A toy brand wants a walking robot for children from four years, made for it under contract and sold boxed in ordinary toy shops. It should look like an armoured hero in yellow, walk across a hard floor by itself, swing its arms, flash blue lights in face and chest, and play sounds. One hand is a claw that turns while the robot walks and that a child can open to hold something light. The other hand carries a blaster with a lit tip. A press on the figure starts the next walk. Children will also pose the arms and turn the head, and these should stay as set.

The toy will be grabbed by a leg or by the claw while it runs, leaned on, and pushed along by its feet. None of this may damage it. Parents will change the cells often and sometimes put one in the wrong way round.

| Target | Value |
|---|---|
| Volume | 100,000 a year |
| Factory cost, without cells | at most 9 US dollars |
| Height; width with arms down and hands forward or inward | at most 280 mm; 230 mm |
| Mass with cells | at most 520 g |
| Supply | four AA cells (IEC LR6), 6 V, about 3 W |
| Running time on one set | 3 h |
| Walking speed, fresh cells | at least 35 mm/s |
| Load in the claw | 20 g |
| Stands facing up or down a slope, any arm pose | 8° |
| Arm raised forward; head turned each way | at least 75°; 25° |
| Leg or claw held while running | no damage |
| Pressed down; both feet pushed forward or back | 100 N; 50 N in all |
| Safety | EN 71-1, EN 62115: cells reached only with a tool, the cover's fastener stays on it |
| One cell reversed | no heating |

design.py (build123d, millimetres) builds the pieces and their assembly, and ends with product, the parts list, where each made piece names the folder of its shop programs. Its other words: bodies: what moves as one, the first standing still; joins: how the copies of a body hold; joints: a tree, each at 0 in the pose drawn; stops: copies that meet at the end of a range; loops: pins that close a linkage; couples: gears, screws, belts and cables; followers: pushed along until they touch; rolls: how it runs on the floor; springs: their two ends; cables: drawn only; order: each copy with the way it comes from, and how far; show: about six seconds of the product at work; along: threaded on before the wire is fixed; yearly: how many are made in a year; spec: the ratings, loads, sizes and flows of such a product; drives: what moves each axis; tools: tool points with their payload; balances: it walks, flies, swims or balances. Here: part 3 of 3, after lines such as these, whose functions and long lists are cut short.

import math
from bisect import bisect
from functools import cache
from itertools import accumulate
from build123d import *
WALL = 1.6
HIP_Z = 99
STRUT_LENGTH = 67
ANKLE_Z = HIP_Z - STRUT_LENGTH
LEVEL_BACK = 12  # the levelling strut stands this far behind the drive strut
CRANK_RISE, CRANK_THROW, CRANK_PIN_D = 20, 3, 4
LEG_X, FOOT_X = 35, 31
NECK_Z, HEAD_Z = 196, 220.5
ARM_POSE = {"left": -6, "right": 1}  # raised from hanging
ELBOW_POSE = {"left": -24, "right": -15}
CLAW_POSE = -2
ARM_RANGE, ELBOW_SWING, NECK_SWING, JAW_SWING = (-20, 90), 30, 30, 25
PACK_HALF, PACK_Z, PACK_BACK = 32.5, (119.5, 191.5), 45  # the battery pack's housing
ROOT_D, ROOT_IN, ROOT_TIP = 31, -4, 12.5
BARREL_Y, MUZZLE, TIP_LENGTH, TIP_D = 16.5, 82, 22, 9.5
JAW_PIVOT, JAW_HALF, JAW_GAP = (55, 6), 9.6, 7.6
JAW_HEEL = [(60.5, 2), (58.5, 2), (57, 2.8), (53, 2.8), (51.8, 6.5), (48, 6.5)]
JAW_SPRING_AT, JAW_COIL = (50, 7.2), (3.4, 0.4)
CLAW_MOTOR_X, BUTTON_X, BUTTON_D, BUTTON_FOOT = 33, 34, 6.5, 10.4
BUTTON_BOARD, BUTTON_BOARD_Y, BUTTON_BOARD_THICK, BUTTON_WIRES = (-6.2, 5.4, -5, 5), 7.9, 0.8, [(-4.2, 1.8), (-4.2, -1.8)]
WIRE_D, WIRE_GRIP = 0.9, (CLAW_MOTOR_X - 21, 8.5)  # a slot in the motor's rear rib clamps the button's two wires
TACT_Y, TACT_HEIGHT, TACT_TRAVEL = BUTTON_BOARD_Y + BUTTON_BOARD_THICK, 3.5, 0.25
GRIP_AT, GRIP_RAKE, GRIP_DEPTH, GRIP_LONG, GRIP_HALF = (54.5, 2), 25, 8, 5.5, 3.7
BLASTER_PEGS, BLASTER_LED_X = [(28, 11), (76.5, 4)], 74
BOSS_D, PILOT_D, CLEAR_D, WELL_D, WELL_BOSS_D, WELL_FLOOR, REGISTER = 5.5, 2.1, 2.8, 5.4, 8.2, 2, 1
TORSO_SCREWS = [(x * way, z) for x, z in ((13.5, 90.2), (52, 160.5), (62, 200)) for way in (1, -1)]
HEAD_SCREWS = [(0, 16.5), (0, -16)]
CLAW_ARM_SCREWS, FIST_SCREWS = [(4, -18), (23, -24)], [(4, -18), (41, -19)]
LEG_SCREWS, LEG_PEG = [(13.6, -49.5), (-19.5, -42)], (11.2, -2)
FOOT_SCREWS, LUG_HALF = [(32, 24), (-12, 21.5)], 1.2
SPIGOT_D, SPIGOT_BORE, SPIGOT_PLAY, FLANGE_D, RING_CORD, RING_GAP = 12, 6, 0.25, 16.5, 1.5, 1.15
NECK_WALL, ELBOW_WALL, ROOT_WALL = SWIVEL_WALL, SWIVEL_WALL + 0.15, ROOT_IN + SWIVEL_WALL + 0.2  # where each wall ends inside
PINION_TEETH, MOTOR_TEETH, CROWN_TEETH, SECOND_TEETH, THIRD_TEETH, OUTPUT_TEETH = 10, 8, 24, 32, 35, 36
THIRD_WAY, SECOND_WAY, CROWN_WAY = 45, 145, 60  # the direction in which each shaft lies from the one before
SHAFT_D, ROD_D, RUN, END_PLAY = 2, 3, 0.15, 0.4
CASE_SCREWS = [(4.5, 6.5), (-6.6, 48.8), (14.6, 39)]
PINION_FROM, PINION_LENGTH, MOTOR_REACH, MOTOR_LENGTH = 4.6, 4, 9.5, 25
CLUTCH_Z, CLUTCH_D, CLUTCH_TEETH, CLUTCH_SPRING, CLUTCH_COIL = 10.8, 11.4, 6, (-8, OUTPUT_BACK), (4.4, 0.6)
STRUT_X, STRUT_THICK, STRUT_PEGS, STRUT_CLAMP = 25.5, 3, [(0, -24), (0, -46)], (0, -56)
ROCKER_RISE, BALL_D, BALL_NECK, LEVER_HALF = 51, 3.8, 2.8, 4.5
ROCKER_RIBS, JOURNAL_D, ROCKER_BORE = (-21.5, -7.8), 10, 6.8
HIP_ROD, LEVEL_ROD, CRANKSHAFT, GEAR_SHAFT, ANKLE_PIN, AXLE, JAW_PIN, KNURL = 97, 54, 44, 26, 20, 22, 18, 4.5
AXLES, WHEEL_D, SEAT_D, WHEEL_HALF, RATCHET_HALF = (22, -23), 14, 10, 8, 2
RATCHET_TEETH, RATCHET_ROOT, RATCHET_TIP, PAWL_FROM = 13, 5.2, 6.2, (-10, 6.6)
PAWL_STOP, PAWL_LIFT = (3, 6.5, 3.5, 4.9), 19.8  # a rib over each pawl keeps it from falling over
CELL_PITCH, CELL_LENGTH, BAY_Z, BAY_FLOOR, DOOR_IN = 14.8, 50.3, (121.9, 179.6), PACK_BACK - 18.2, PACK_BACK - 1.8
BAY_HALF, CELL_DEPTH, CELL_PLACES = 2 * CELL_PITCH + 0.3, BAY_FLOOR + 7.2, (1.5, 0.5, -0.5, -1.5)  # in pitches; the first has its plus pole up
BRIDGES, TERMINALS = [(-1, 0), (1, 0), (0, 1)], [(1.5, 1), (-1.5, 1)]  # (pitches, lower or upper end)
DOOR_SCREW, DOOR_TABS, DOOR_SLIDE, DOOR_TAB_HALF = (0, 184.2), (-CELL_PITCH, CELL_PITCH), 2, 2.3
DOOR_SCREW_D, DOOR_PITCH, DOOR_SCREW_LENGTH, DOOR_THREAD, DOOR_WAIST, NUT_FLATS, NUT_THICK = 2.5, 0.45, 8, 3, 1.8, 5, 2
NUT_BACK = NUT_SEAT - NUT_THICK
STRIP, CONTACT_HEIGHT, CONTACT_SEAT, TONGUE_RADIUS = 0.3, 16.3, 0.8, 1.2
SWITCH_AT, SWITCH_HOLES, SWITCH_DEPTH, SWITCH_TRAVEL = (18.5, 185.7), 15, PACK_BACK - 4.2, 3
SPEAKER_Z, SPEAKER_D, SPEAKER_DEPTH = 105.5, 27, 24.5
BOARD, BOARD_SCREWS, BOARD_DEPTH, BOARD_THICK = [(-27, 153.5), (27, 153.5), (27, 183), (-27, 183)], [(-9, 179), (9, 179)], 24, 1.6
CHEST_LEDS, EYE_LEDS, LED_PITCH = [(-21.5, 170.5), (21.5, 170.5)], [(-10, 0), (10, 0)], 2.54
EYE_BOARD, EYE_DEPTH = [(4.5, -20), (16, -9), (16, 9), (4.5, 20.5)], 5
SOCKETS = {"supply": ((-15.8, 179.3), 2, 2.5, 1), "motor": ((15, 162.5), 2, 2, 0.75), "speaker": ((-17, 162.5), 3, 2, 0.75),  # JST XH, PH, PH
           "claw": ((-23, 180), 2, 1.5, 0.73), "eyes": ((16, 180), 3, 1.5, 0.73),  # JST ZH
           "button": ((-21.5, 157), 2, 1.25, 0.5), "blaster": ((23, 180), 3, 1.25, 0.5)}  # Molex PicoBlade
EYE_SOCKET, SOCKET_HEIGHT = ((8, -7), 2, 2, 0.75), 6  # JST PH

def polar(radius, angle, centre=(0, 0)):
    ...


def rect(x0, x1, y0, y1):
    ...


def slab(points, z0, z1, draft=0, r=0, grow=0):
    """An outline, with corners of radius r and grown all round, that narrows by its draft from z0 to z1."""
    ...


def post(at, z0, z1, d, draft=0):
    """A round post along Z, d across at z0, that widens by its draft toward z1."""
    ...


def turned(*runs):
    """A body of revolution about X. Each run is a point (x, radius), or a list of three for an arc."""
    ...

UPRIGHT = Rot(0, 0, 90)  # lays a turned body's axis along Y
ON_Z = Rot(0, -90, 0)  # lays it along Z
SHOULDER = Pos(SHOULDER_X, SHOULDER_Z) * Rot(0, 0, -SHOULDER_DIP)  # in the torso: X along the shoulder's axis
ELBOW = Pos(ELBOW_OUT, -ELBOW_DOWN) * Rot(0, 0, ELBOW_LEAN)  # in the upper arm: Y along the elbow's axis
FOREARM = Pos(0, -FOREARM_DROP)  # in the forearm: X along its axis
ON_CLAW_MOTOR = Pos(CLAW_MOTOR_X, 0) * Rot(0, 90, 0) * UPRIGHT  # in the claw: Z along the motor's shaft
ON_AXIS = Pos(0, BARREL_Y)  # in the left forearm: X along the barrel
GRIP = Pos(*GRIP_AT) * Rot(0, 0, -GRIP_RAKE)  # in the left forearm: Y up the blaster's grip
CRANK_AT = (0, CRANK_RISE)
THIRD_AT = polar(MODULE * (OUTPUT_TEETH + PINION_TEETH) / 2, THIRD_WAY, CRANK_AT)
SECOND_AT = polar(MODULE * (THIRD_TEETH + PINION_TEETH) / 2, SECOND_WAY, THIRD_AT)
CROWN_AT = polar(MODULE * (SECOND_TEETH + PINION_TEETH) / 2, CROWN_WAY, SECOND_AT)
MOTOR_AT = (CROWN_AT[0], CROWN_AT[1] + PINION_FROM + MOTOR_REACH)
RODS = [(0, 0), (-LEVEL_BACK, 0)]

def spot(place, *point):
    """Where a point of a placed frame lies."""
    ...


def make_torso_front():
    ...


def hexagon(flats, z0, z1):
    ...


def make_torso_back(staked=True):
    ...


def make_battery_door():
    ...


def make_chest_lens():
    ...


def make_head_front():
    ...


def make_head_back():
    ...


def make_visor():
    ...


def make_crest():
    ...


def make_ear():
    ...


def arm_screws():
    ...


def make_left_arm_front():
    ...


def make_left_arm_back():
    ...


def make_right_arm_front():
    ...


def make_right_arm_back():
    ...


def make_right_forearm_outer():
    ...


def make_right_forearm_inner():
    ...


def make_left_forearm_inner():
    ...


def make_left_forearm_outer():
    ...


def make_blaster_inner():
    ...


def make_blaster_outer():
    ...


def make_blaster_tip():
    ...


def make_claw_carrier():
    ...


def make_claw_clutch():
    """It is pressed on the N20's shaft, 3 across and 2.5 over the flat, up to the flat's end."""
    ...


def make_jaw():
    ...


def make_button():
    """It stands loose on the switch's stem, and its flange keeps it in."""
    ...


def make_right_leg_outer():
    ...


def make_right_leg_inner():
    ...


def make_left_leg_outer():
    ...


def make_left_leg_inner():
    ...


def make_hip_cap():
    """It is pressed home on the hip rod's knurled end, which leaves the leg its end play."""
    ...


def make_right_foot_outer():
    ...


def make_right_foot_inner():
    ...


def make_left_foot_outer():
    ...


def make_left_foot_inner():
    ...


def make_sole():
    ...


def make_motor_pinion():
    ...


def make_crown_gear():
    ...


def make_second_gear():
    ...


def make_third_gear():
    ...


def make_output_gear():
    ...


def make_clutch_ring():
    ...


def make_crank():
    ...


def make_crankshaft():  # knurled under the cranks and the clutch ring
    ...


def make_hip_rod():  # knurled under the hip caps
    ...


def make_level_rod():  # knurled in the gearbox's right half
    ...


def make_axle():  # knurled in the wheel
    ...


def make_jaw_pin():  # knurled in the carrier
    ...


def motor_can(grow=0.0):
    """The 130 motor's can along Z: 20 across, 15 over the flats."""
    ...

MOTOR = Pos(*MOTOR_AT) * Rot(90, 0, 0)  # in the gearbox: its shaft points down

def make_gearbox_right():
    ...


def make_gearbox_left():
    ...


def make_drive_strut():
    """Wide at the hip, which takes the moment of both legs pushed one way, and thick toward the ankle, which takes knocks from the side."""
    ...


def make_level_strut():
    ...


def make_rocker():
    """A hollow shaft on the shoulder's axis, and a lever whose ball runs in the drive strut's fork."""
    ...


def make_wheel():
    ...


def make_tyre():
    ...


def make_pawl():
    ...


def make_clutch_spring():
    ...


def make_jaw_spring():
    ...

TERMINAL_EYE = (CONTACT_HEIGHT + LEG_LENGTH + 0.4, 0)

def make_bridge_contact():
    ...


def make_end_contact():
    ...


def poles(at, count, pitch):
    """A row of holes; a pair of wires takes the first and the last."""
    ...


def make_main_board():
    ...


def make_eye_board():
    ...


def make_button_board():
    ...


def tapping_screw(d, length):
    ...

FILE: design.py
def make_door_screw():
    r, waist, end = DOOR_SCREW_D / 2, DOOR_WAIST / 2, -DOOR_SCREW_LENGTH
    with BuildPart() as part:
        add(ON_Z * turned((end, 0), (end, r - 0.3), (end + 0.3, r), (end + DOOR_THREAD, r), (end + DOOR_THREAD + 0.3, waist), (0, waist), (0, 2.5), (1.1, 2.5), (2, 1.6), (2, 0)))
        add([Rot(0, 0, a) * slab(rect(-1.3, 1.3, -0.25, 0.25), 1, 3) for a in (0, 90)], mode=Mode.SUBTRACT)
    return part.part


def make_door_nut():
    with BuildPart() as part:
        add(hexagon(NUT_FLATS, 0, NUT_THICK))
        add(post((0, 0), 0, NUT_THICK, DOOR_SCREW_D), mode=Mode.SUBTRACT)
    return part.part


def dowel(length):
    r = SHAFT_D / 2
    with BuildPart() as part:
        add(ON_Z * turned((0, 0), (0, r - 0.2), (0.2, r), (length - 0.2, r), (length, r - 0.2), (length, 0)))
    return part.part


def make_friction_ring():
    with BuildPart() as part:
        Torus((SPIGOT_D + RING_CORD) / 2, RING_CORD / 2)
    return part.part


def make_washer():
    with BuildPart() as part:
        add(post((0, 0), 0, 0.5, 7))
        add(post((0, 0), 0, 0.5, 3.2), mode=Mode.SUBTRACT)
    return part.part


def make_cell():
    with BuildPart() as part:
        add(ON_Z * turned((0, 0), (0, 6.75), (0.5, 7.15), (48.6, 7.15), (49.1, 6.75), (49.1, 2.55), (CELL_LENGTH, 2.55), (CELL_LENGTH, 0)))
    return part.part


def make_led():
    with BuildPart() as part:
        add(ON_Z * turned((0, 0), (0, 1.9), (1, 1.9), (1, 1.5), [(3.7, 1.5), polar(1.5, 45, (3.7, 0)), (5.2, 0)]))
        add([post((way * LED_PITCH / 2, 0), -3, 0, 0.6) for way in (1, -1)])
    return part.part


def make_motor():
    with BuildPart() as part:
        add([motor_can(), post((0, 0), -MOTOR_LENGTH - 2, 0, 10), post((0, 0), 0, 1.7, 6.15)])
        add([slab(rect(way * 7.5 - 0.2, way * 7.5 + 0.2, -1, 1), -MOTOR_LENGTH - 2.5, -MOTOR_LENGTH + 1) for way in (1, -1)])
        add(post((0, 0), -MOTOR_LENGTH, 2, SHAFT_D + 0.05), mode=Mode.SUBTRACT)
    return part.part


def make_motor_shaft():
    with BuildPart() as part:
        add(post((0, 0), 0.1 - MOTOR_LENGTH, MOTOR_REACH, SHAFT_D))
    return part.part


def make_claw_motor():
    with BuildPart() as part:
        add(slab(rect(-6, 6, -5, 5), -9, 0))
        add(post((0, 0), -24, -9, 12) & slab(rect(-7, 7, -5, 5), -25, 0))
        add(post((0, 0), 0, 0.7, 4))
        add(post((0, 0), -6, 1, 3.05), mode=Mode.SUBTRACT)
    return part.part


def make_claw_motor_shaft():
    with BuildPart() as part:
        add(post((0, 0), -5.9, 10, 3))
        add(slab(rect(-2, 2, 1, 2), 1.5, 11), mode=Mode.SUBTRACT)
    return part.part


def make_claw_switch():
    with BuildPart() as part:
        add(slab(rect(-2.55, 2.55, -2.55, 2.55), 0, 1.2))
        add([slab(rect(x - 0.25, x + 0.25, -3.25, 3.25), 0, 0.15) for x in (-1.85, 1.85)])
        add(post((0, 0), 0.3, 2, 2.1), mode=Mode.SUBTRACT)
    return part.part


def make_claw_switch_stem():
    with BuildPart() as part:
        add(post((0, 0), 0.3 + TACT_TRAVEL, TACT_HEIGHT, 2))
    return part.part


def make_switch():
    with BuildPart() as part:
        add(slab(rect(-5.4, 5.4, -2.7, 2.7), -2, 3))
        add(slab(rect(-9.7, 9.7, -2.7, 2.7), -0.5, 0))
        add([slab(rect(x - 0.5, x + 0.5, -0.2, 0.2), -4.5, -2) for x in (-3, 0, 3)])
        add([post((way * SWITCH_HOLES / 2, 0), -1, 1, 2.2) for way in (1, -1)], mode=Mode.SUBTRACT)
        add(slab(rect(-1.5 - SWITCH_TRAVEL / 2, 1.5 + SWITCH_TRAVEL / 2, -1.55, 1.55), 0, 4), mode=Mode.SUBTRACT)
    return part.part


def make_switch_slider():
    with BuildPart() as part:
        add(slab(rect(-1.5, 1.5, -1.5, 1.5), 0.05, 9))
    return part.part

def make_speaker():
    r = SPEAKER_D / 2
    with BuildPart() as part:
        add(ON_Z * turned((-5, 0), (-5, 7), (-3, 7.5), (-2, r - 1.5), (-2, r), (0, r), (0, r - 1.8), (-1.2, 4), (-0.6, 0)))
    return part.part


# Places

HANDS = {"left": 1, "right": -1}
FACING = Plane.XZ.location
BEHIND = Rot(0, 0, 180) * FACING
SIDEWAYS = Plane((0, 0, 0), (0, -1, 0), (-1, 0, 0)).location
OVER, ALONG_X, ALONG_Y = Rot(180, 0, 0), Rot(0, 90, 0), Rot(-90, 0, 0)  # turn a piece's Z over, or onto X or Y
GEARBOX = Pos(0, 0, HIP_Z) * SIDEWAYS
HEAD, HEAD_BEHIND = Pos(0, 0, HEAD_Z) * FACING, Pos(0, 0, HEAD_Z) * BEHIND
ROCKER = {"left": FACING * SHOULDER, "right": BEHIND * SHOULDER}
ARM = {side: ROCKER[side] * Rot(-way * ARM_POSE[side], 0, 0) for side, way in HANDS.items()}
FORE = {side: ARM[side] * ELBOW * Rot(0, way * (ELBOW_POSE[side] - 90), 0) for side, way in HANDS.items()}
LEG = {side: Pos(way * LEG_X, 0, 0) * GEARBOX for side, way in HANDS.items()}
STRUT = {side: Pos(way * STRUT_X, 0, 0) * GEARBOX for side, way in HANDS.items()}
FOOT_AT = {side: Pos(way * FOOT_X, 0, 0) * SIDEWAYS for side, way in HANDS.items()}
WHEELS = [FOOT_AT[side] * Pos(x, WHEEL_D / 2) for side in HANDS for x in AXLES]
WRIST = FORE["right"] * FOREARM
CLAW = WRIST * Rot(90 + CLAW_POSE, 0, 0)
CLAW_SWITCH = WRIST * Pos(BUTTON_X, TACT_Y) * ALONG_Y
BARREL = FORE["left"] * ON_AXIS
SWITCH = BEHIND * Pos(*SWITCH_AT, SWITCH_DEPTH - 2.5)
CELL_FOOT = (sum(BAY_Z) - CELL_LENGTH) / 2


def meshed(count, angle, way, mate):
    """The angle of a gear that lies in that direction from one of so many teeth."""
    return way + 180 - (180 - count * (way - angle)) / mate


THIRD_TURN = meshed(OUTPUT_TEETH, 0, THIRD_WAY, PINION_TEETH)
SECOND_TURN = meshed(THIRD_TEETH, THIRD_TURN, SECOND_WAY, PINION_TEETH)
CROWN_TURN = meshed(SECOND_TEETH, SECOND_TURN, CROWN_WAY, PINION_TEETH)
MOTOR_TURN = meshed(CROWN_TEETH, CROWN_TURN, 90, MOTOR_TEETH)


def screwed(frame, places, seat=REGISTER + WELL_FLOOR, way=1):
    """Screws whose heads lie on that side of a frame's parting."""
    return [frame * Pos(*at, way * seat) * (Location() if way > 0 else OVER) for at in places]


def in_bay(pitches, end):
    return BEHIND * Plane((pitches * CELL_PITCH, BAY_Z[end] + (1 - 2 * end) * CONTACT_SEAT, BAY_FLOOR + CONTACT_HEIGHT), (0, 0, -1), (0, 1 - 2 * end, 0)).location


SHELL_SCREWS = {
    "torso": screwed(BEHIND, TORSO_SCREWS), "gearbox": screwed(GEARBOX, CASE_SCREWS, way=-1),
    **{f"{side} arm": screwed(ARM[side], arm_screws(), way=-way) for side, way in HANDS.items()},
    "left forearm": screwed(FORE["left"], FIST_SCREWS), "right forearm": screwed(FORE["right"], CLAW_ARM_SCREWS, way=-1),
    **{f"{side} leg": screwed(LEG[side], LEG_SCREWS, way=-way) for side, way in HANDS.items()}}
LONG_SCREWS = {"head": screwed(HEAD_BEHIND, HEAD_SCREWS, WELL_FLOOR - EYE_DEPTH),
               **{f"{side} foot": screwed(FOOT_AT[side], FOOT_SCREWS, LUG_HALF + WELL_FLOOR, way) for side, way in HANDS.items()}}
PCB_SCREWS = {"board": screwed(FACING, BOARD_SCREWS, BOARD_THICK - BOARD_DEPTH, -1)}
SMALL_SCREWS = {"switch": screwed(SWITCH, [(way * SWITCH_HOLES / 2, 0) for way in (1, -1)], 0.5, -1)}

if __name__ == "__main__":
    ear, cell, led, ring, rocker, jaw, crank, wheel, tyre, pawl = (make() for make in (
        make_ear, make_cell, make_led, make_friction_ring, make_rocker, make_jaw, make_crank, make_wheel, make_tyre, make_pawl))
    drive_strut, level_strut, hip_cap, sole, bridge, terminal = (make() for make in (
        make_drive_strut, make_level_strut, make_hip_cap, make_sole, make_bridge_contact, make_end_contact))
    screw, long_screw, board_screw, small_screw = tapping_screw(2.6, 8), tapping_screw(2.6, 10), tapping_screw(2, 6), tapping_screw(2, 5)
    gear_shaft, ankle_pin, axle, jaw_pin, jaw_spring = dowel(GEAR_SHAFT), dowel(ANKLE_PIN), make_axle(), make_jaw_pin(), make_jaw_spring()
    assembly = Compound(children=[
        FACING * make_torso_front(),  # Torso front-1
        BEHIND * make_torso_back(),  # Torso back-1
        FACING * make_chest_lens(),  # Chest lens-1
        BEHIND * make_battery_door(),  # Battery door-1
        BEHIND * Pos(*DOOR_SCREW, PACK_BACK) * make_door_screw(),  # Door screw-1
        BEHIND * Pos(*DOOR_SCREW, NUT_BACK) * make_door_nut(),  # Door nut-1
        *[in_bay(*at) * bridge for at in BRIDGES],  # Bridge contact
        *[in_bay(*at) * terminal for at in TERMINALS],  # End contact
        *[BEHIND * Pos(k * CELL_PITCH, CELL_FOOT + n % 2 * CELL_LENGTH, CELL_DEPTH) * Rot(n % 2 * 180 - 90, 0, 0) * cell for n, k in enumerate(CELL_PLACES)],  # Cell
        SWITCH * make_switch(),  # Switch-1
        SWITCH * Pos(SWITCH_TRAVEL / 2, 0) * make_switch_slider(),  # Switch slider-1
        BEHIND * Pos(0, SPEAKER_Z, SPEAKER_DEPTH) * make_speaker(),  # Speaker-1
        FACING * Pos(0, 0, BOARD_DEPTH - BOARD_THICK) * make_main_board(),  # Main board-1
        *[FACING * Pos(*at, BOARD_DEPTH) * led for at in CHEST_LEDS],  # LED
        *[HEAD * Pos(*at, EYE_DEPTH + BOARD_THICK) * led for at in EYE_LEDS],  # LED
        BARREL * Pos(BLASTER_LED_X, 0) * ALONG_X * led,  # LED-5
        HEAD * make_head_front(),  # Head front-1
        HEAD_BEHIND * make_head_back(),  # Head back-1
        HEAD * make_visor(),  # Visor-1
        HEAD * make_crest(),  # Crest-1
        *[place * ear for place in (HEAD, HEAD_BEHIND)],  # Ear
        HEAD * Pos(0, 0, EYE_DEPTH) * make_eye_board(),  # Eye board-1
        *[ROCKER[side] * Pos(ROOT_WALL + RING_GAP / 2, 0) * ALONG_X * ring for side in HANDS],  # Friction ring
        *[FORE[side] * Pos(0, ELBOW_WALL + RING_GAP / 2) * ALONG_Y * ring for side in HANDS],  # Friction ring
        Pos(0, 0, NECK_Z - NECK_WALL - RING_GAP / 2) * ring,  # Friction ring-5
        *[ROCKER[side] * rocker for side in HANDS],  # Rocker
        ARM["left"] * make_left_arm_front(),  # Left arm front-1
        ARM["left"] * make_left_arm_back(),  # Left arm back-1
        ARM["right"] * make_right_arm_front(),  # Right arm front-1
        ARM["right"] * make_right_arm_back(),  # Right arm back-1
        FORE["left"] * make_left_forearm_inner(),  # Left forearm inner-1
        FORE["left"] * make_left_forearm_outer(),  # Left forearm outer-1
        FORE["left"] * make_blaster_inner(),  # Blaster inner-1
        FORE["left"] * make_blaster_outer(),  # Blaster outer-1
        BARREL * Pos(MUZZLE, 0) * make_blaster_tip(),  # Blaster tip-1
        FORE["right"] * make_right_forearm_inner(),  # Right forearm inner-1
        FORE["right"] * make_right_forearm_outer(),  # Right forearm outer-1
        WRIST * Pos(CLAW_MOTOR_X, 0) * ALONG_X * make_claw_motor(),  # Claw motor-1
        CLAW * ON_CLAW_MOTOR * make_claw_motor_shaft(),  # Claw motor shaft-1
        CLAW * ON_CLAW_MOTOR * make_claw_clutch(),  # Claw clutch-1
        CLAW_SWITCH * Pos(0, 0, -BUTTON_BOARD_THICK) * make_button_board(),  # Button board-1
        CLAW_SWITCH * make_claw_switch(),  # Claw switch-1
        CLAW_SWITCH * make_claw_switch_stem(),  # Claw switch stem-1
        WRIST * Pos(BUTTON_X, 0) * UPRIGHT * make_button(),  # Button-1
        CLAW * make_claw_carrier(),  # Claw carrier-1
        *[place * jaw for place in (CLAW, CLAW * OVER)],  # Jaw
        *[CLAW * Pos(JAW_PIVOT[0], way * JAW_PIVOT[1]) * jaw_pin for way in (1, -1)],  # Jaw pin
        *[CLAW * Pos(JAW_SPRING_AT[0], -JAW_HEEL[-1][1], way * JAW_SPRING_AT[1]) * ALONG_Y * jaw_spring for way in (1, -1)],  # Jaw spring
        GEARBOX * make_gearbox_right(),  # Gearbox right-1
        GEARBOX * make_gearbox_left(),  # Gearbox left-1
        GEARBOX * MOTOR * make_motor(),  # Motor-1
        GEARBOX * MOTOR * make_motor_shaft(),  # Motor shaft-1
        GEARBOX * MOTOR * Rot(0, 0, MOTOR_TURN) * make_motor_pinion(),  # Motor pinion-1
        GEARBOX * Pos(*CROWN_AT) * Rot(0, 0, CROWN_TURN) * make_crown_gear(),  # Crown gear-1
        GEARBOX * Pos(*SECOND_AT) * Rot(0, 0, SECOND_TURN) * make_second_gear(),  # Second gear-1
        GEARBOX * Pos(*THIRD_AT) * Rot(0, 0, THIRD_TURN) * make_third_gear(),  # Third gear-1
        *[GEARBOX * Pos(*at, -GEAR_SHAFT / 2) * gear_shaft for at in (THIRD_AT, SECOND_AT, CROWN_AT)],  # Gear shaft
        GEARBOX * Pos(*CRANK_AT) * make_output_gear(),  # Output gear-1
        GEARBOX * Pos(*CRANK_AT) * make_clutch_ring(),  # Clutch ring-1
        GEARBOX * Pos(*CRANK_AT, CLUTCH_SPRING[0]) * make_clutch_spring(),  # Clutch spring-1
        GEARBOX * Pos(*CRANK_AT, CLUTCH_SPRING[0] - 0.5) * make_washer(),  # Washer-1
        GEARBOX * Pos(*CRANK_AT) * make_crankshaft(),  # Crankshaft-1
        *[GEARBOX * Pos(*CRANK_AT) * turn * crank for turn in (OVER, Location())],  # Crank
        GEARBOX * make_hip_rod(),  # Hip rod-1
        GEARBOX * Pos(*RODS[1]) * make_level_rod(),  # Level rod-1
        *[LEG[side] * turn * hip_cap for side, turn in zip(HANDS, (OVER, Location()))],  # Hip cap
        *[STRUT[side] * Rot(0, 90 + 90 * way, 0) * drive_strut for side, way in HANDS.items()],  # Drive strut
        *[STRUT[side] * Pos(*RODS[1]) * level_strut for side in HANDS],  # Level strut
        LEG["left"] * make_left_leg_outer(),  # Left leg outer-1
        LEG["left"] * make_left_leg_inner(),  # Left leg inner-1
        LEG["right"] * make_right_leg_outer(),  # Right leg outer-1
        LEG["right"] * make_right_leg_inner(),  # Right leg inner-1
        FOOT_AT["left"] * make_left_foot_outer(),  # Left foot outer-1
        FOOT_AT["left"] * make_left_foot_inner(),  # Left foot inner-1
        FOOT_AT["right"] * make_right_foot_outer(),  # Right foot outer-1
        FOOT_AT["right"] * make_right_foot_inner(),  # Right foot inner-1
        *[FOOT_AT[side] * ALONG_Y * sole for side in HANDS],  # Sole
        *[FOOT_AT[side] * Pos(x, ANKLE_Z, -ANKLE_PIN / 2) * ankle_pin for side in HANDS for x, _ in RODS],  # Ankle pin
        *[place * wheel for place in WHEELS],  # Wheel
        *[place * axle for place in WHEELS],  # Axle
        *[place * Pos(0, 0, way * (WHEEL_HALF + RATCHET_HALF - 0.4) / 2) * tyre for place in WHEELS for way in (1, -1)],  # Tyre
        *[place * Pos(*PAWL_FROM) * pawl for place in WHEELS],  # Pawl
        *[place * screw for places in SHELL_SCREWS.values() for place in places],  # Screw
        *[place * long_screw for places in LONG_SCREWS.values() for place in places],  # Long screw
        *[place * board_screw for place in PCB_SCREWS["board"]],  # Board screw
        *[place * small_screw for places in SMALL_SCREWS.values() for place in places],  # Small screw
    ])


# The product

X, Y, Z = (1, 0, 0), (0, 1, 0), (0, 0, 1)
YELLOW, SILVER, GREY, BLUE, NATURAL = "#ffb400 plastic", "#9a9da3 plastic", "#6d6f72 plastic", "#101aa8 translucent plastic", "white plastic"
SCREWS = {}
for kind, sets in (("Screw", SHELL_SCREWS), ("Long screw", LONG_SCREWS), ("Board screw", PCB_SCREWS), ("Small screw", SMALL_SCREWS)):
    numbers = iter(range(1, 99))
    SCREWS.update({where: [f"{kind}-{next(numbers)}" for _ in places] for where, places in sets.items()})
LIMBS = [(side, side.title(), way, n) for n, (side, way) in enumerate(HANDS.items(), 1)]
ROLLERS = [(f"{side} {end}", side, 2 * n + k + 1) for n, side in enumerate(HANDS) for k, end in enumerate(("front", "rear"))]
CONTACTS = ["Bridge contact-1", "Bridge contact-2", "Bridge contact-3", "End contact-1", "End contact-2"]
STEP = 4 * STRUT_LENGTH * CRANK_THROW / CRANK_RISE  # how far it walks in one turn of the cranks


def toward(place, *way):
    """A direction of a placed frame."""
    return tuple(Vector(spot(place, *way)) - place.position)


def made(names, material, finish, **more):
    return {name: {"folder": name.lower().replace(" ", "_"), "material": material, "finish": finish, **more} for name in names}


def hinge(name, on, moves, place, axis, **more):
    return {"name": name, "type": "hinge", "on": on, "moves": moves, "at": tuple(place.position), "axis": axis, **more}


def put(copies, way=None, travel=40, **more):
    return {"put": [copies] if isinstance(copies, str) else copies, **({"from": way, "travel": travel} if way else {}), **more}


def leg_steps(side, name, way, n):
    out, inward, pair_of = (way, 0, 0), (-way, 0, 0), (2 * n - 1, 2 * n)
    wheels = [{"group": f"wheel {k}", "steps": [put(f"Wheel-{k}"), put(f"Axle-{k}", X), put(f"Tyre-{2 * k - 1}", (-1, 0, 0)), put(f"Tyre-{2 * k}", X)]} for k in pair_of]
    return [*wheels, {"group": f"{side} sole", "steps": [put(f"Sole-{n}"), *[put(f"@wheel {k}", Z) for k in pair_of]]},
            {"group": f"{side} leg", "steps": [
                put(f"{name} foot outer-1"), put([f"Ankle pin-{k}" for k in pair_of], inward), put([f"Pawl-{k}" for k in pair_of], inward),
                put([f"Drive strut-{n}", f"Level strut-{n}"], inward), put(f"{name} foot inner-1", inward), put(f"@{side} sole", (0, 0, -1)), put(SCREWS[f"{side} foot"], inward),
                put(f"{name} leg inner-1", Z, 130), put(f"{name} leg outer-1", out), put(SCREWS[f"{side} leg"], out)]}]


def arm_steps(side, name, way, n):
    back = toward(ARM[side], 0, 0, -way)
    lift = tuple(Vector(back) * (FLANGE_D / 2 + 0.3) + Vector(toward(FORE[side], 0, -0.25, 0)))
    return {"group": f"{side} arm", "steps": [
        put(f"{name} arm front-1"), {"group": f"{side} rocker", "steps": [put(f"Rocker-{n}"), put(f"Friction ring-{n}", in_place="opened")]},
        put(f"@{side} rocker", back), put(f"@{side} forearm", path=[lift, toward(FORE[side], 0, -60, 0)]),
        put(f"{name} arm back-1", back), put(SCREWS[f"{side} arm"], back)]}


def lay_arm(side, way):
    """Its ball is dropped into the strut's fork, and its journals are swung down into the front shell's bearings."""
    return put(f"@{side} arm", turn={"at": spot(STRUT[side], 0, ROCKER_RISE), "axis": Z, "angle": way * 18}, path=[(0, 0, 6), (way * 30, 30, 0), (way * 80, 0, 0)])


def lead(colour, *points, d=WIRE_D):
    """A stranded wire through points (body, place)."""
    places = [Vector(p) for _, p in points]
    ways = [(places[min(k + 1, len(places) - 1)] - p).normalized() if k == 0 else (p - places[k - 1]).normalized() if k == len(places) - 1
            else ((places[k + 1] - p).normalized() + (p - places[k - 1]).normalized()).normalized() for k, p in enumerate(places)]
    return {"d": d, "finish": f"{colour} plastic", "through": [[body, tuple(p), tuple(way)] for (body, _), p, way in zip(points, places, ways)]}


def run(body, frame, *points):
    return [(body, spot(frame, *p)) for p in points]


def in_torso(*points):
    return [("torso", p) for p in points]


def off_pad(name, k):
    x, z = poles(*SOCKETS[name][:3])[-k]
    return in_torso((x, BOARD_THICK - BOARD_DEPTH, z), (x, SOCKET_HEIGHT + 1 + BOARD_THICK - BOARD_DEPTH, z))


def down_arm(side, k, start, aside=0.0):
    """From the main board through the hollow shoulder and elbow; a second pair lies aside of the first."""
    way, lane = HANDS[side], 1.4 * k - 0.7
    return [*start, *in_torso((way * (27 - 2 * k), -9 + lane, 184 + 2 * aside), (way * 34, lane - 2, 189 + 2 * aside)),
            *run(f"{side} rocker", ROCKER[side], *[(x, aside, way * -lane) for x in (-25, -12, 3)]),
            *run(f"{side} arm", ARM[side] * ELBOW, (1.5 + aside, 31 + aside, way * -lane), (2 + aside, 20, way * -lane), (0.5 + aside, 12, way * -lane)),
            *run(f"{side} forearm", FORE[side], (-lane, 7, aside), (-lane, -3, aside))]


def wiring():
    """The leads to the back shell have slack enough to plug them in while it lies open beside the front."""
    tag, eye, cables = BAY_FLOOR + CONTACT_HEIGHT - TERMINAL_EYE[0], BAY_Z[1] - CONTACT_SEAT - STRIP, []
    cables.append(lead("red", *in_torso((-1.5 * CELL_PITCH, tag, eye + STRIP), (-22.2, tag, 182), (-21.8, tag + 5, 185.7), spot(SWITCH, 3, 0, -4.5))))
    cables.append(lead("red", *off_pad("supply", 0), *in_torso((-17, -4, 177), (-15, 9, 168), (-7, 14, 160), (9, 14, 158.5), (17, 16, 163), (10, 19, 168.5), (-6, 19, 170),
                                                              (-13, 19, 175), (-14.5, 20.5, 182.5), (-18, 27, 185.7), spot(SWITCH, 0, 0, -4.5))))
    cables.append(lead("black", *off_pad("supply", 1), *in_torso((-14.5, -3, 172), (-21, 9, 165), (-24, 17, 157), (-15, 22, 153.5), (0, 22.5, 154), (16, 22, 154), (25, 20, 160),
                                                                (23, tag, 171), (1.5 * CELL_PITCH, tag, eye))))
    for k, colour in enumerate(("red", "black")):
        lane, y, aside = 1.4 * k - 0.7, -MOTOR_AT[0] + 15 * k - 7.5, 1 - 2 * k
        top, pad = HIP_Z + MOTOR_AT[1] + MOTOR_LENGTH + 2.5, poles(*EYE_SOCKET[:3])[k]
        cables.append(lead(colour, *off_pad("motor", k), *in_torso((12.5 + k, y - 2, 170), (12.5, y, 182), (7.5, y, top + 2), (2.5, y, top + 1.8), (0, y, top - 0.3))))
        slack = [(-18.5 + lane, y, z) for y, z in ((-8, 160.5), (5, 158), (9.5, 153), (5, 148), (-10, 146), (-14.5, 141), (-10, 136), (6, 133), (11, 122))]
        cables.append(lead(("blue", "white")[k], *off_pad("speaker", k), *in_torso(*slack, (-16 + lane, 15, 113 - 2 * k), (-9.5, SPEAKER_DEPTH - 2.6, 108.5 - 4 * k))))
        cables.append(lead(("green", "black")[k], *off_pad("eyes", k), *in_torso((12, -9 + lane, 187.2), (4.5, lane, 187)),
                           *run("head", HEAD, (0.8, -30, -lane), (1, -23.8, -lane), (3, -21.5, -lane), (5.8, -19.6, -lane), (8 + lane, -14, -4.5), (8 + lane, -9.5, -5), (*pad, -1.5), (*pad, EYE_DEPTH))))
        cables.append(lead(("green", "black")[k], *down_arm("left", k, off_pad("blaster", k)),
                           *run("left forearm", FORE["left"], (5, -8 + lane, 0), (25, -10 + lane, 0), (41, -11.5 + lane, 0), (47, -10.5 + lane, 0)),
                           *run("left forearm", FORE["left"] * GRIP, (-lane, -GRIP_DEPTH, 0), (-lane, 2, 0), (-lane, 12, 0)),
                           *run("left forearm", BARREL, (64, lane, 0), (67.5, 0, 1.8 * lane), (BLASTER_LED_X - 3, 0, 1.8 * lane))))
        cables.append(lead(colour, *down_arm("right", k, off_pad("claw", k), 0.7),
                           *run("right forearm", WRIST, (2 - lane, 5.5, 1.2 * aside), (4.5, 1.8, 2.3 * aside), (CLAW_MOTOR_X - 24, 0.6, 2.7 * aside))))
        x, z = BUTTON_X + BUTTON_WIRES[k][0], -BUTTON_WIRES[k][1]
        cables.append(lead(("orange", "white")[k], *down_arm("right", k, [*off_pad("button", k), *in_torso((-22 + lane, -10, 163), (-24 + lane, -9, 176))], -0.7),
                           *run("right forearm", WRIST, (5, 9 - lane, -0.7), *[(WIRE_GRIP[0] + v, WIRE_GRIP[1], -aside * WIRE_D / 2) for v in (-2.5, 0.7, 4)],
                                (23, 6.5, z), (x - 1.8, 6, z), (x, BUTTON_BOARD_Y, z))))
    return cables


PALM = {side: toward(FORE[side], 0, 0, way) for side, way in HANDS.items()}  # toward each forearm's inner half
product = {
    "name": "Walking toy robot with lights",
    "yearly": 100000,
    "pieces": {
        **made(["Battery door"], "ABS", YELLOW, threads=[{"male": False, "d": DOOR_SCREW_D, "pitch": DOOR_PITCH, "from": (*DOOR_SCREW, DOOR_IN), "to": (*DOOR_SCREW, PACK_BACK)}]),
        **made(["Torso back"], "ABS", YELLOW, set=True),
        **made(["Torso front", "Head front", "Head back", "Claw carrier", "Button", "Drive strut", "Level strut"], "ABS", YELLOW),
        **made([f"{name} arm {half}" for name in ("Left", "Right") for half in ("front", "back")], "ABS", YELLOW),
        **made([f"{name} {link} {half}" for name in ("Left", "Right") for link in ("forearm", "leg", "foot") for half in ("outer", "inner")], "ABS", YELLOW),
        **made(["Crest", "Ear", "Hip cap", "Blaster inner", "Blaster outer"], "ABS", SILVER),
        **made(["Jaw", "Sole"], "ABS", GREY),
        **made(["Visor"], "ABS", "#0c3cb0 clear plastic"), **made(["Chest lens", "Blaster tip"], "ABS", BLUE),  # the clear grade, MABS
        **made(["Gearbox right", "Gearbox left"], "ABS", NATURAL),
        **made(["Crown gear", "Second gear", "Third gear", "Output gear", "Claw clutch", "Crank", "Rocker", "Wheel", "Pawl"], "acetal (POM)", NATURAL),
        **made(["Clutch ring"], "PA6", NATURAL),
        **made(["Tyre"], "rubber NR", "black rubber"),
        **made(["Crankshaft", "Hip rod", "Level rod"], "bolt steel 23MnB4", "nickel"), **made(["Axle", "Jaw pin"], "cold-heading steel C10C", "nickel"),
        **made(["Clutch spring", "Jaw spring"], "spring steel", "steel"),
        **made(["Bridge contact", "End contact"], "spring steel", "nickel", flexible=True),
        **made(["Main board", "Eye board", "Button board"], "FR4", "green"),
        "Door screw": {"bought": "captive pan head screw M2.5 x 8, waist 1.8", "finish": "zinc steel", "grams": 0.4,
                       "threads": [{"male": True, "d": DOOR_SCREW_D, "pitch": DOOR_PITCH, "from": (0, 0, DOOR_THREAD - DOOR_SCREW_LENGTH), "to": (0, 0, -DOOR_SCREW_LENGTH)}]},
        "Door nut": {"bought": "ISO4032 M2.5"},
        "Screw": {"bought": "TAPPING 2.6x8"}, "Long screw": {"bought": "TAPPING 2.6x10"}, "Board screw": {"bought": "TAPPING 2x6"}, "Small screw": {"bought": "TAPPING 2x5"},
        "Gear shaft": {"bought": f"ISO2338 {SHAFT_D}x{GEAR_SHAFT}"}, "Ankle pin": {"bought": f"ISO2338 {SHAFT_D}x{ANKLE_PIN}"},
        "Washer": {"bought": "ISO7089 M3"}, "Friction ring": {"bought": f"ORING {SPIGOT_D}x{RING_CORD}"}, "Cell": {"bought": "CELL AA"},
        "LED": {"bought": "blue LED lamp 3 mm, 20 mA", "finish": "#4c9cff translucent plastic", "grams": 0.15},
        "Motor": {"bought": "130-size DC motor 6 V 2.5 W, 9000 rpm at 1.4 mN m, with 100 nF", "finish": "zinc steel", "grams": 16},
        "Motor shaft": {"bought": "130-size DC motor 6 V 2.5 W, 9000 rpm at 1.4 mN m, with 100 nF", "finish": "steel", "grams": 0.8},
        "Motor pinion": {"bought": "motor pinion, module 0.5, 8 teeth, bore 1.95", "material": "acetal (POM)", "finish": NATURAL, "grams": 0.05},
        "Claw motor": {"bought": "N20 geared DC motor 6 V 0.5 W, 150:1, 60 rpm, with 100 nF", "finish": "brass", "grams": 9},
        "Claw motor shaft": {"bought": "N20 geared DC motor 6 V 0.5 W, 150:1, 60 rpm, with 100 nF", "finish": "steel", "grams": 1},
        "Claw switch": {"bought": "SMD tact switch 5.1 x 5.1 x 3.5, 12 V 50 mA", "finish": "black plastic", "grams": 0.1},
        "Claw switch stem": {"bought": "SMD tact switch 5.1 x 5.1 x 3.5, 12 V 50 mA", "finish": "black plastic", "grams": 0.02},
        "Switch": {"bought": "slide switch with ears at 15, 12 V 1.5 A", "finish": "zinc steel", "grams": 1},
        "Switch slider": {"bought": "slide switch with ears at 15, 12 V 1.5 A", "finish": "black plastic", "grams": 0.1},
        "Speaker": {"bought": "speaker 27 mm, 8 ohm 0.5 W", "finish": "black plastic", "grams": 5},
    },
    "bodies": {
        "torso": ["Torso front-1"],
        "slider": ["Switch slider-1"],
        "head": ["Head front-1", "Head back-1", "Visor-1", "Crest-1", "Ear-1", "Ear-2", "Eye board-1", "LED-3", "LED-4", "Friction ring-5", *SCREWS["head"]],
        "rotor": ["Motor shaft-1", "Motor pinion-1"], "crown gear": ["Crown gear-1"], "second gear": ["Second gear-1"], "third gear": ["Third gear-1"],
        # The output gear is loose on the crankshaft and turns with it only until the clutch slips
        "crank": ["Crankshaft-1", "Output gear-1", "Clutch ring-1", "Clutch spring-1", "Washer-1", "Crank-1", "Crank-2"],
        **{body: copies for side, name, _, n in LIMBS for body, copies in {
            f"{side} leg": [f"Drive strut-{n}", f"{name} leg outer-1", f"{name} leg inner-1", *SCREWS[f"{side} leg"]],
            f"{side} level strut": [f"Level strut-{n}"],
            f"{side} foot": [f"{name} foot outer-1", f"{name} foot inner-1", f"Sole-{n}", f"Ankle pin-{2 * n - 1}", f"Ankle pin-{2 * n}", *SCREWS[f"{side} foot"]],
            f"{side} rocker": [f"Rocker-{n}", f"Friction ring-{n}"],
            f"{side} arm": [f"{name} arm front-1", f"{name} arm back-1", *SCREWS[f"{side} arm"]],
            f"{side} forearm": [f"{name} forearm outer-1", f"{name} forearm inner-1", f"Friction ring-{n + 2}", *SCREWS[f"{side} forearm"],
                                *(["Blaster inner-1", "Blaster outer-1", "Blaster tip-1", "LED-5"] if side == "left" else ["Claw motor-1", "Button board-1", "Claw switch-1"])]}.items()},
        **{f"{where} wheel": [f"Wheel-{k}", f"Axle-{k}", f"Tyre-{2 * k - 1}", f"Tyre-{2 * k}"] for where, _, k in ROLLERS},
        **{f"{where} pawl": [f"Pawl-{k}"] for where, _, k in ROLLERS},
        "button": ["Button-1", "Claw switch stem-1"],  # the button only stands on the stem
        # The carrier turns with the motor's shaft only until its clutch slips
        "claw": ["Claw carrier-1", "Claw clutch-1", "Claw motor shaft-1", "Jaw pin-1", "Jaw pin-2", "Jaw spring-1", "Jaw spring-2"], "jaw 1": ["Jaw-1"], "jaw 2": ["Jaw-2"],
    },
    "joins": [
        ["Speaker-1", "Torso back-1", "glue"], ["Crest-1", "Head front-1", "glue"], ["Ear-1", "Head front-1", "glue"], ["Ear-2", "Head front-1", "glue"],
        ["Blaster outer-1", "Left forearm outer-1", "glue"],
        *[[f"LED-{k}", board, "solder"] for k, board in enumerate(["Main board-1"] * 2 + ["Eye board-1"] * 2, 1)],
        ["Motor pinion-1", "Motor shaft-1", "press"],
        *[[copy, "Crankshaft-1", "press"] for copy in ("Clutch ring-1", "Crank-1", "Crank-2")],
        ["Level rod-1", "Gearbox right-1", "press"],
        *[[f"Hip cap-{n}", "Hip rod-1", "press"] for n in (1, 2)], *[[f"Drive strut-{n}", f"{name} leg outer-1", "glue"] for _, name, _, n in LIMBS],
        *[[f"Axle-{k}", f"Wheel-{k}", "press"] for k in range(1, 5)],
        *[[f"Tyre-{k}", f"Wheel-{(k + 1) // 2}", "press"] for k in range(1, 9)],
        ["Blaster inner-1", "Blaster outer-1", "glue"],
        *[[copy, "Claw carrier-1", "press"] for copy in ("Jaw pin-1", "Jaw pin-2")],
        ["Claw motor shaft-1", "Claw clutch-1", "press"], ["Claw switch-1", "Button board-1", "solder"],
        *[[copy, "Torso back-1", "snap"] for copy in CONTACTS], ["Torso back-1", "Door nut-1", "stake"],
    ],
    "joints": [
        hinge("crank", "torso", "crank", GEARBOX * Pos(*CRANK_AT), X),
        *[hinge(name, "torso", name, GEARBOX * Pos(*at, z), X) for name, at, z in (("third gear", THIRD_AT, 5), ("second gear", SECOND_AT, 3), ("crown gear", CROWN_AT, 0))],
        hinge("rotor", "torso", "rotor", GEARBOX * MOTOR, Z),
        # Hips, level struts and ankles rock 8.6 degrees each way and the swings 10: the loops set this, not a range
        *[joint for side, name, way, n in LIMBS for joint in (
            hinge(f"{side} hip", "torso", f"{side} leg", STRUT[side], X),
            hinge(f"{side} level", "torso", f"{side} level strut", STRUT[side] * Pos(*RODS[1]), X),
            hinge(f"{side} ankle", f"{side} leg", f"{side} foot", STRUT[side] * Pos(0, -STRUT_LENGTH), X),
            hinge(f"{side} swing", "torso", f"{side} rocker", ROCKER[side] * Pos(sum(ROCKER_RIBS) / 2, 0), toward(ROCKER[side], -way, 0, 0)),
            hinge(f"{side} shoulder", f"{side} rocker", f"{side} arm", ROCKER[side] * Pos(ROOT_IN + WALL / 2, 0), toward(ROCKER[side], -way, 0, 0),
                  range=[a - ARM_POSE[side] for a in ARM_RANGE], holds_by=[f"Friction ring-{n}", f"{name} arm front-1"]),
            hinge(f"{side} elbow", f"{side} arm", f"{side} forearm", FORE[side] * Pos(0, 1), toward(FORE[side], 0, way, 0),
                  range=[a - ELBOW_POSE[side] for a in (-ELBOW_SWING, ELBOW_SWING)], holds_by=[f"Friction ring-{n + 2}", f"{name} arm front-1"]))],
        *[hinge(f"{where} wheel", f"{side} foot", f"{where} wheel", WHEELS[k - 1], X) for where, side, k in ROLLERS],
        *[hinge(f"{where} pawl", f"{side} foot", f"{where} pawl", WHEELS[k - 1] * Pos(*PAWL_FROM), X, range=[-PAWL_LIFT, 2]) for where, side, k in ROLLERS],
        hinge("neck", "torso", "head", Pos(0, 0, NECK_Z - 1), Z, range=[-NECK_SWING, NECK_SWING], holds_by=["Friction ring-5", "Torso front-1"]),
        hinge("claw roll", "right forearm", "claw", CLAW * Pos(44, 0), toward(CLAW, *X)),
        *[hinge(f"jaw {n}", "claw", f"jaw {n}", place * Pos(*JAW_PIVOT), toward(place, *Z), range=[0, JAW_SWING]) for n, place in ((1, CLAW), (2, CLAW * OVER))],
        {"name": "switch", "type": "slide", "on": "torso", "moves": "slider", "at": spot(SWITCH, 0, 0, 1.5), "axis": toward(SWITCH, *X), "range": [-SWITCH_TRAVEL, 0]},
        {"name": "button", "type": "slide", "on": "right forearm", "moves": "button", "at": spot(CLAW_SWITCH, 0, 0, 2.5), "axis": toward(CLAW_SWITCH, *Z), "range": [-TACT_TRAVEL, 0]},
    ],
    "loops": [loop for side, _, way, _ in LIMBS for loop in (
        {"between": [f"{side} leg", "crank"], "type": "slot", "at": spot(STRUT[side], 0, CRANK_RISE - way * CRANK_THROW), "axis": X, "along": Z},
        {"between": [f"{side} level strut", f"{side} foot"], "at": spot(STRUT[side], -LEVEL_BACK, -STRUT_LENGTH), "axis": X},
        {"between": [f"{side} leg", f"{side} rocker"], "type": "slot", "at": spot(STRUT[side], 0, ROCKER_RISE), "axis": X, "along": (way * 0.19, 0, 1)})],
    "couples": [
        {"follows": "third gear", "drive": "crank", "ratio": -OUTPUT_TEETH / PINION_TEETH, "between": ["Third gear-1", "Output gear-1"]},
        {"follows": "second gear", "drive": "third gear", "ratio": -THIRD_TEETH / PINION_TEETH, "between": ["Second gear-1", "Third gear-1"]},
        {"follows": "crown gear", "drive": "second gear", "ratio": -SECOND_TEETH / PINION_TEETH, "between": ["Crown gear-1", "Second gear-1"]},
        {"follows": "rotor", "drive": "crown gear", "ratio": -CROWN_TEETH / MOTOR_TEETH, "between": ["Motor pinion-1", "Crown gear-1"]},
    ],
    "followers": [{"joint": f"{where} pawl", "between": [f"Pawl-{k}", f"Wheel-{k}"], "toward": 1} for where, _, k in ROLLERS],

    "stops": [
        *[{"joint": f"{side} shoulder", "at": a - ARM_POSE[side], "between": [f"Rocker-{n}", f"{name} arm {half}-1"]} for side, name, _, n in LIMBS for a, half in zip(ARM_RANGE, ("back", "front"))],
        *[{"joint": f"{side} elbow", "at": a - ELBOW_POSE[side], "between": [f"{name} forearm {half}-1", f"{name} arm back-1"]}
          for side, name, _, _ in LIMBS for a, half in ((-ELBOW_SWING, "outer"), (ELBOW_SWING, "inner"))],
        *[{"joint": f"{where} pawl", "at": -PAWL_LIFT, "between": [f"Pawl-{k}", f"{side.title()} foot outer-1"]} for where, side, k in ROLLERS],
        *[{"joint": "neck", "at": a, "between": ["Head front-1", "Torso front-1"]} for a in (-NECK_SWING, NECK_SWING)],
        *[{"joint": f"jaw {n}", "at": a, "between": [f"Jaw-{n}", "Claw carrier-1"]} for n in (1, 2) for a in (0, JAW_SWING)],
    ],
    "springs": [{"copy": f"Jaw spring-{n}", "from": ["jaw 2", spot(CLAW, JAW_SPRING_AT[0], -JAW_HEEL[-1][1], way * JAW_SPRING_AT[1])],
                 "to": ["jaw 1", spot(CLAW, JAW_SPRING_AT[0], JAW_HEEL[-1][1], way * JAW_SPRING_AT[1])]} for n, way in ((1, 1), (2, -1))],
    # The two clutches set the peaks; walking takes about 0.015 N m.
    "drives": [{"joint": "crank", "by": ["Motor-1", "Motor shaft-1"], "rated": 0.1, "peak": 0.11, "speed": 444},
               {"joint": "claw roll", "by": ["Claw motor-1", "Claw motor shaft-1"], "rated": 0.02, "peak": 0.04, "speed": 360}],
    "tools": [{"on": "Claw carrier-1", "at": spot(CLAW, 72, 0), "payload_kg": 0.02}],
    "balances": True,  # it walks, but with both feet down, and stands without power
    "rolls": {"along": (0, -1, 0), "wheels": [[f"{where} wheel", f"Tyre-{2 * k}"] for where, _, k in ROLLERS]},
    # Supply: four AA cells, 6 V, 0.5 A running and 1.2 A at the motors' start, through the slide switch (the only stop), a resettable fuse that holds 0.75 A, and a series diode.
    # 6 V rail: walking motor (0.3 A) and claw motor (0.05 A) on transistor Q1, speaker (Q2, pulses of 0.2 A), five LEDs (Q3, 8 mA each).
    # 3.3 V rail: the voice chip, 5 mA; the forearm's button pulls one of its inputs down and starts the next walk and sound.
    # Pairs of 28 AWG run through the neck to the eye board, and through shoulders and elbows to blaster, claw motor and button.
    "cables": wiring(),
    # The leads are laid in before each pair of shells is shut; the arms' plugs go through the rockers one by one. Gears, clutches and bearings are greased.
    # The front shell lies on its face as the nest for chassis, arms and head. The O-rings are stretched over their flanges, not opened
    "order": [
        {"group": "crankshaft", "steps": [put("Crankshaft-1"), put("Clutch ring-1", (-1, 0, 0)), put("Output gear-1", X), put("Clutch spring-1", X)]},
        {"group": "motor", "steps": [put(["Motor-1", "Motor shaft-1"]), put("Motor pinion-1", (0, 0, -1))]},
        *[step for limb in LIMBS for step in leg_steps(*limb)],
        {"group": "blaster", "steps": [put("Blaster outer-1"), put(["LED-5", "Blaster tip-1"], PALM["left"]), put("Blaster inner-1", PALM["left"])]},
        {"group": "left forearm", "steps": [put("Left forearm outer-1"), put("@blaster", PALM["left"]), put("Left forearm inner-1", PALM["left"]),
                                            put(SCREWS["left forearm"], PALM["left"]), put("Friction ring-3", in_place="opened")]},
        {"group": "claw drive", "steps": [put(["Claw motor-1", "Claw motor shaft-1"]), put("Claw clutch-1", toward(CLAW, *X))]},
        {"group": "claw", "steps": [put("Claw carrier-1"), put("Jaw-1", toward(CLAW, *Y)), put("Jaw pin-1", toward(CLAW, *Z)), put(["Jaw spring-1", "Jaw spring-2"], toward(CLAW, 0, -1, 0)),
                                    put("Jaw-2", toward(CLAW, 0, -1, 0)), put("Jaw pin-2", toward(CLAW, *Z)), put("@claw drive", toward(CLAW, -1, 0, 0))]},
        {"group": "button", "steps": [put("Button board-1"), put(["Claw switch-1", "Claw switch stem-1"], toward(WRIST, *Y)), put("Button-1", toward(WRIST, *Y))]},
        {"group": "right forearm", "steps": [put("Right forearm outer-1"), put("@claw", PALM["right"]), put("@button", PALM["right"]), put("Right forearm inner-1", PALM["right"]),
                                             put(SCREWS["right forearm"], PALM["right"]), put("Friction ring-4", in_place="opened")]},
        *[arm_steps(*limb) for limb in LIMBS],
        {"group": "eyes", "steps": [put("Eye board-1"), put(["LED-3", "LED-4"], (0, -1, 0))]},
        {"group": "head", "steps": [put("Head front-1"), put("Visor-1", Y), put("@eyes", Y), put("Head back-1", Y), put(SCREWS["head"], Y), put("Crest-1", Z), put("Ear-1", X),
                                    put("Ear-2", (-1, 0, 0)), put("Friction ring-5", in_place="opened")]},
        {"group": "board", "steps": [put("Main board-1"), put(["LED-1", "LED-2"], (0, -1, 0))]},
        {"group": "back", "steps": [put("Torso back-1"), put("Speaker-1", (0, -1, 0)), put(["Switch-1", "Switch slider-1"], (0, -1, 0)), put(SCREWS["switch"], (0, -1, 0)),
                                    put("Door nut-1", (0, -1, 0)), put(CONTACTS, Y)]},
        {"group": "chassis", "steps": [
            put("Gearbox right-1"), put([f"Gear shaft-{k}" for k in (1, 2, 3)], X), put("@crankshaft", X), put("Third gear-1", X), put("Second gear-1", X), put("Washer-1", X),
            put("@motor", X), put("Crown gear-1", X), put("Gearbox left-1", X), put(SCREWS["gearbox"], X),
            put("Crank-1", X), put("Crank-2", (-1, 0, 0)), put(["Hip rod-1", "Level rod-1"], (-1, 0, 0), 110),
            *[step for side, _, way, n in LIMBS for step in (put(f"@{side} leg", (way, 0, 0)), put(f"Hip cap-{n}", (way, 0, 0)))]]},
        put("Torso front-1"), put("Chest lens-1", Y), put("@board", Y), put(SCREWS["board"], Y),
        put("@chassis", Y, 130), *[lay_arm(side, way) for side, way in HANDS.items()], put("@head", Y), put("@back", Y, 80), put(SCREWS["torso"], Y),
        put([f"Cell-{k}" for k in (1, 2, 3, 4)], Y), put("Battery door-1", path=[[0, 0, DOOR_SLIDE], [0, 20, 0]]), put("Door screw-1", Y),
    ],
    "show": [
        {"move": {"button": -TACT_TRAVEL}, "seconds": 0.2},
        {"light": True, "move": {"button": 0}, "seconds": 0.2},
        {"move": {"crank": 720, "claw roll": 360, "roll": 2 * STEP}, "seconds": 2, "steady": True},
        {"move": {"left shoulder": 55, "left elbow": 35, "right shoulder": 40, "neck": 25}, "seconds": 1},
        {"move": {"jaw 1": JAW_SWING, "jaw 2": JAW_SWING, "neck": -25}, "seconds": 0.8},
        {"move": {"jaw 1": 0, "jaw 2": 0, "left shoulder": 0, "left elbow": 0, "right shoulder": 0, "neck": 0}, "seconds": 1},
        {"move": {"crank": 1440, "claw roll": 720, "roll": 4 * STEP}, "seconds": 2, "steady": True},
    ],
    "spec": {"size": [200, None, 250], "grams": 462, "volts": 6, "watts": 3, "run_hours": 3},
}
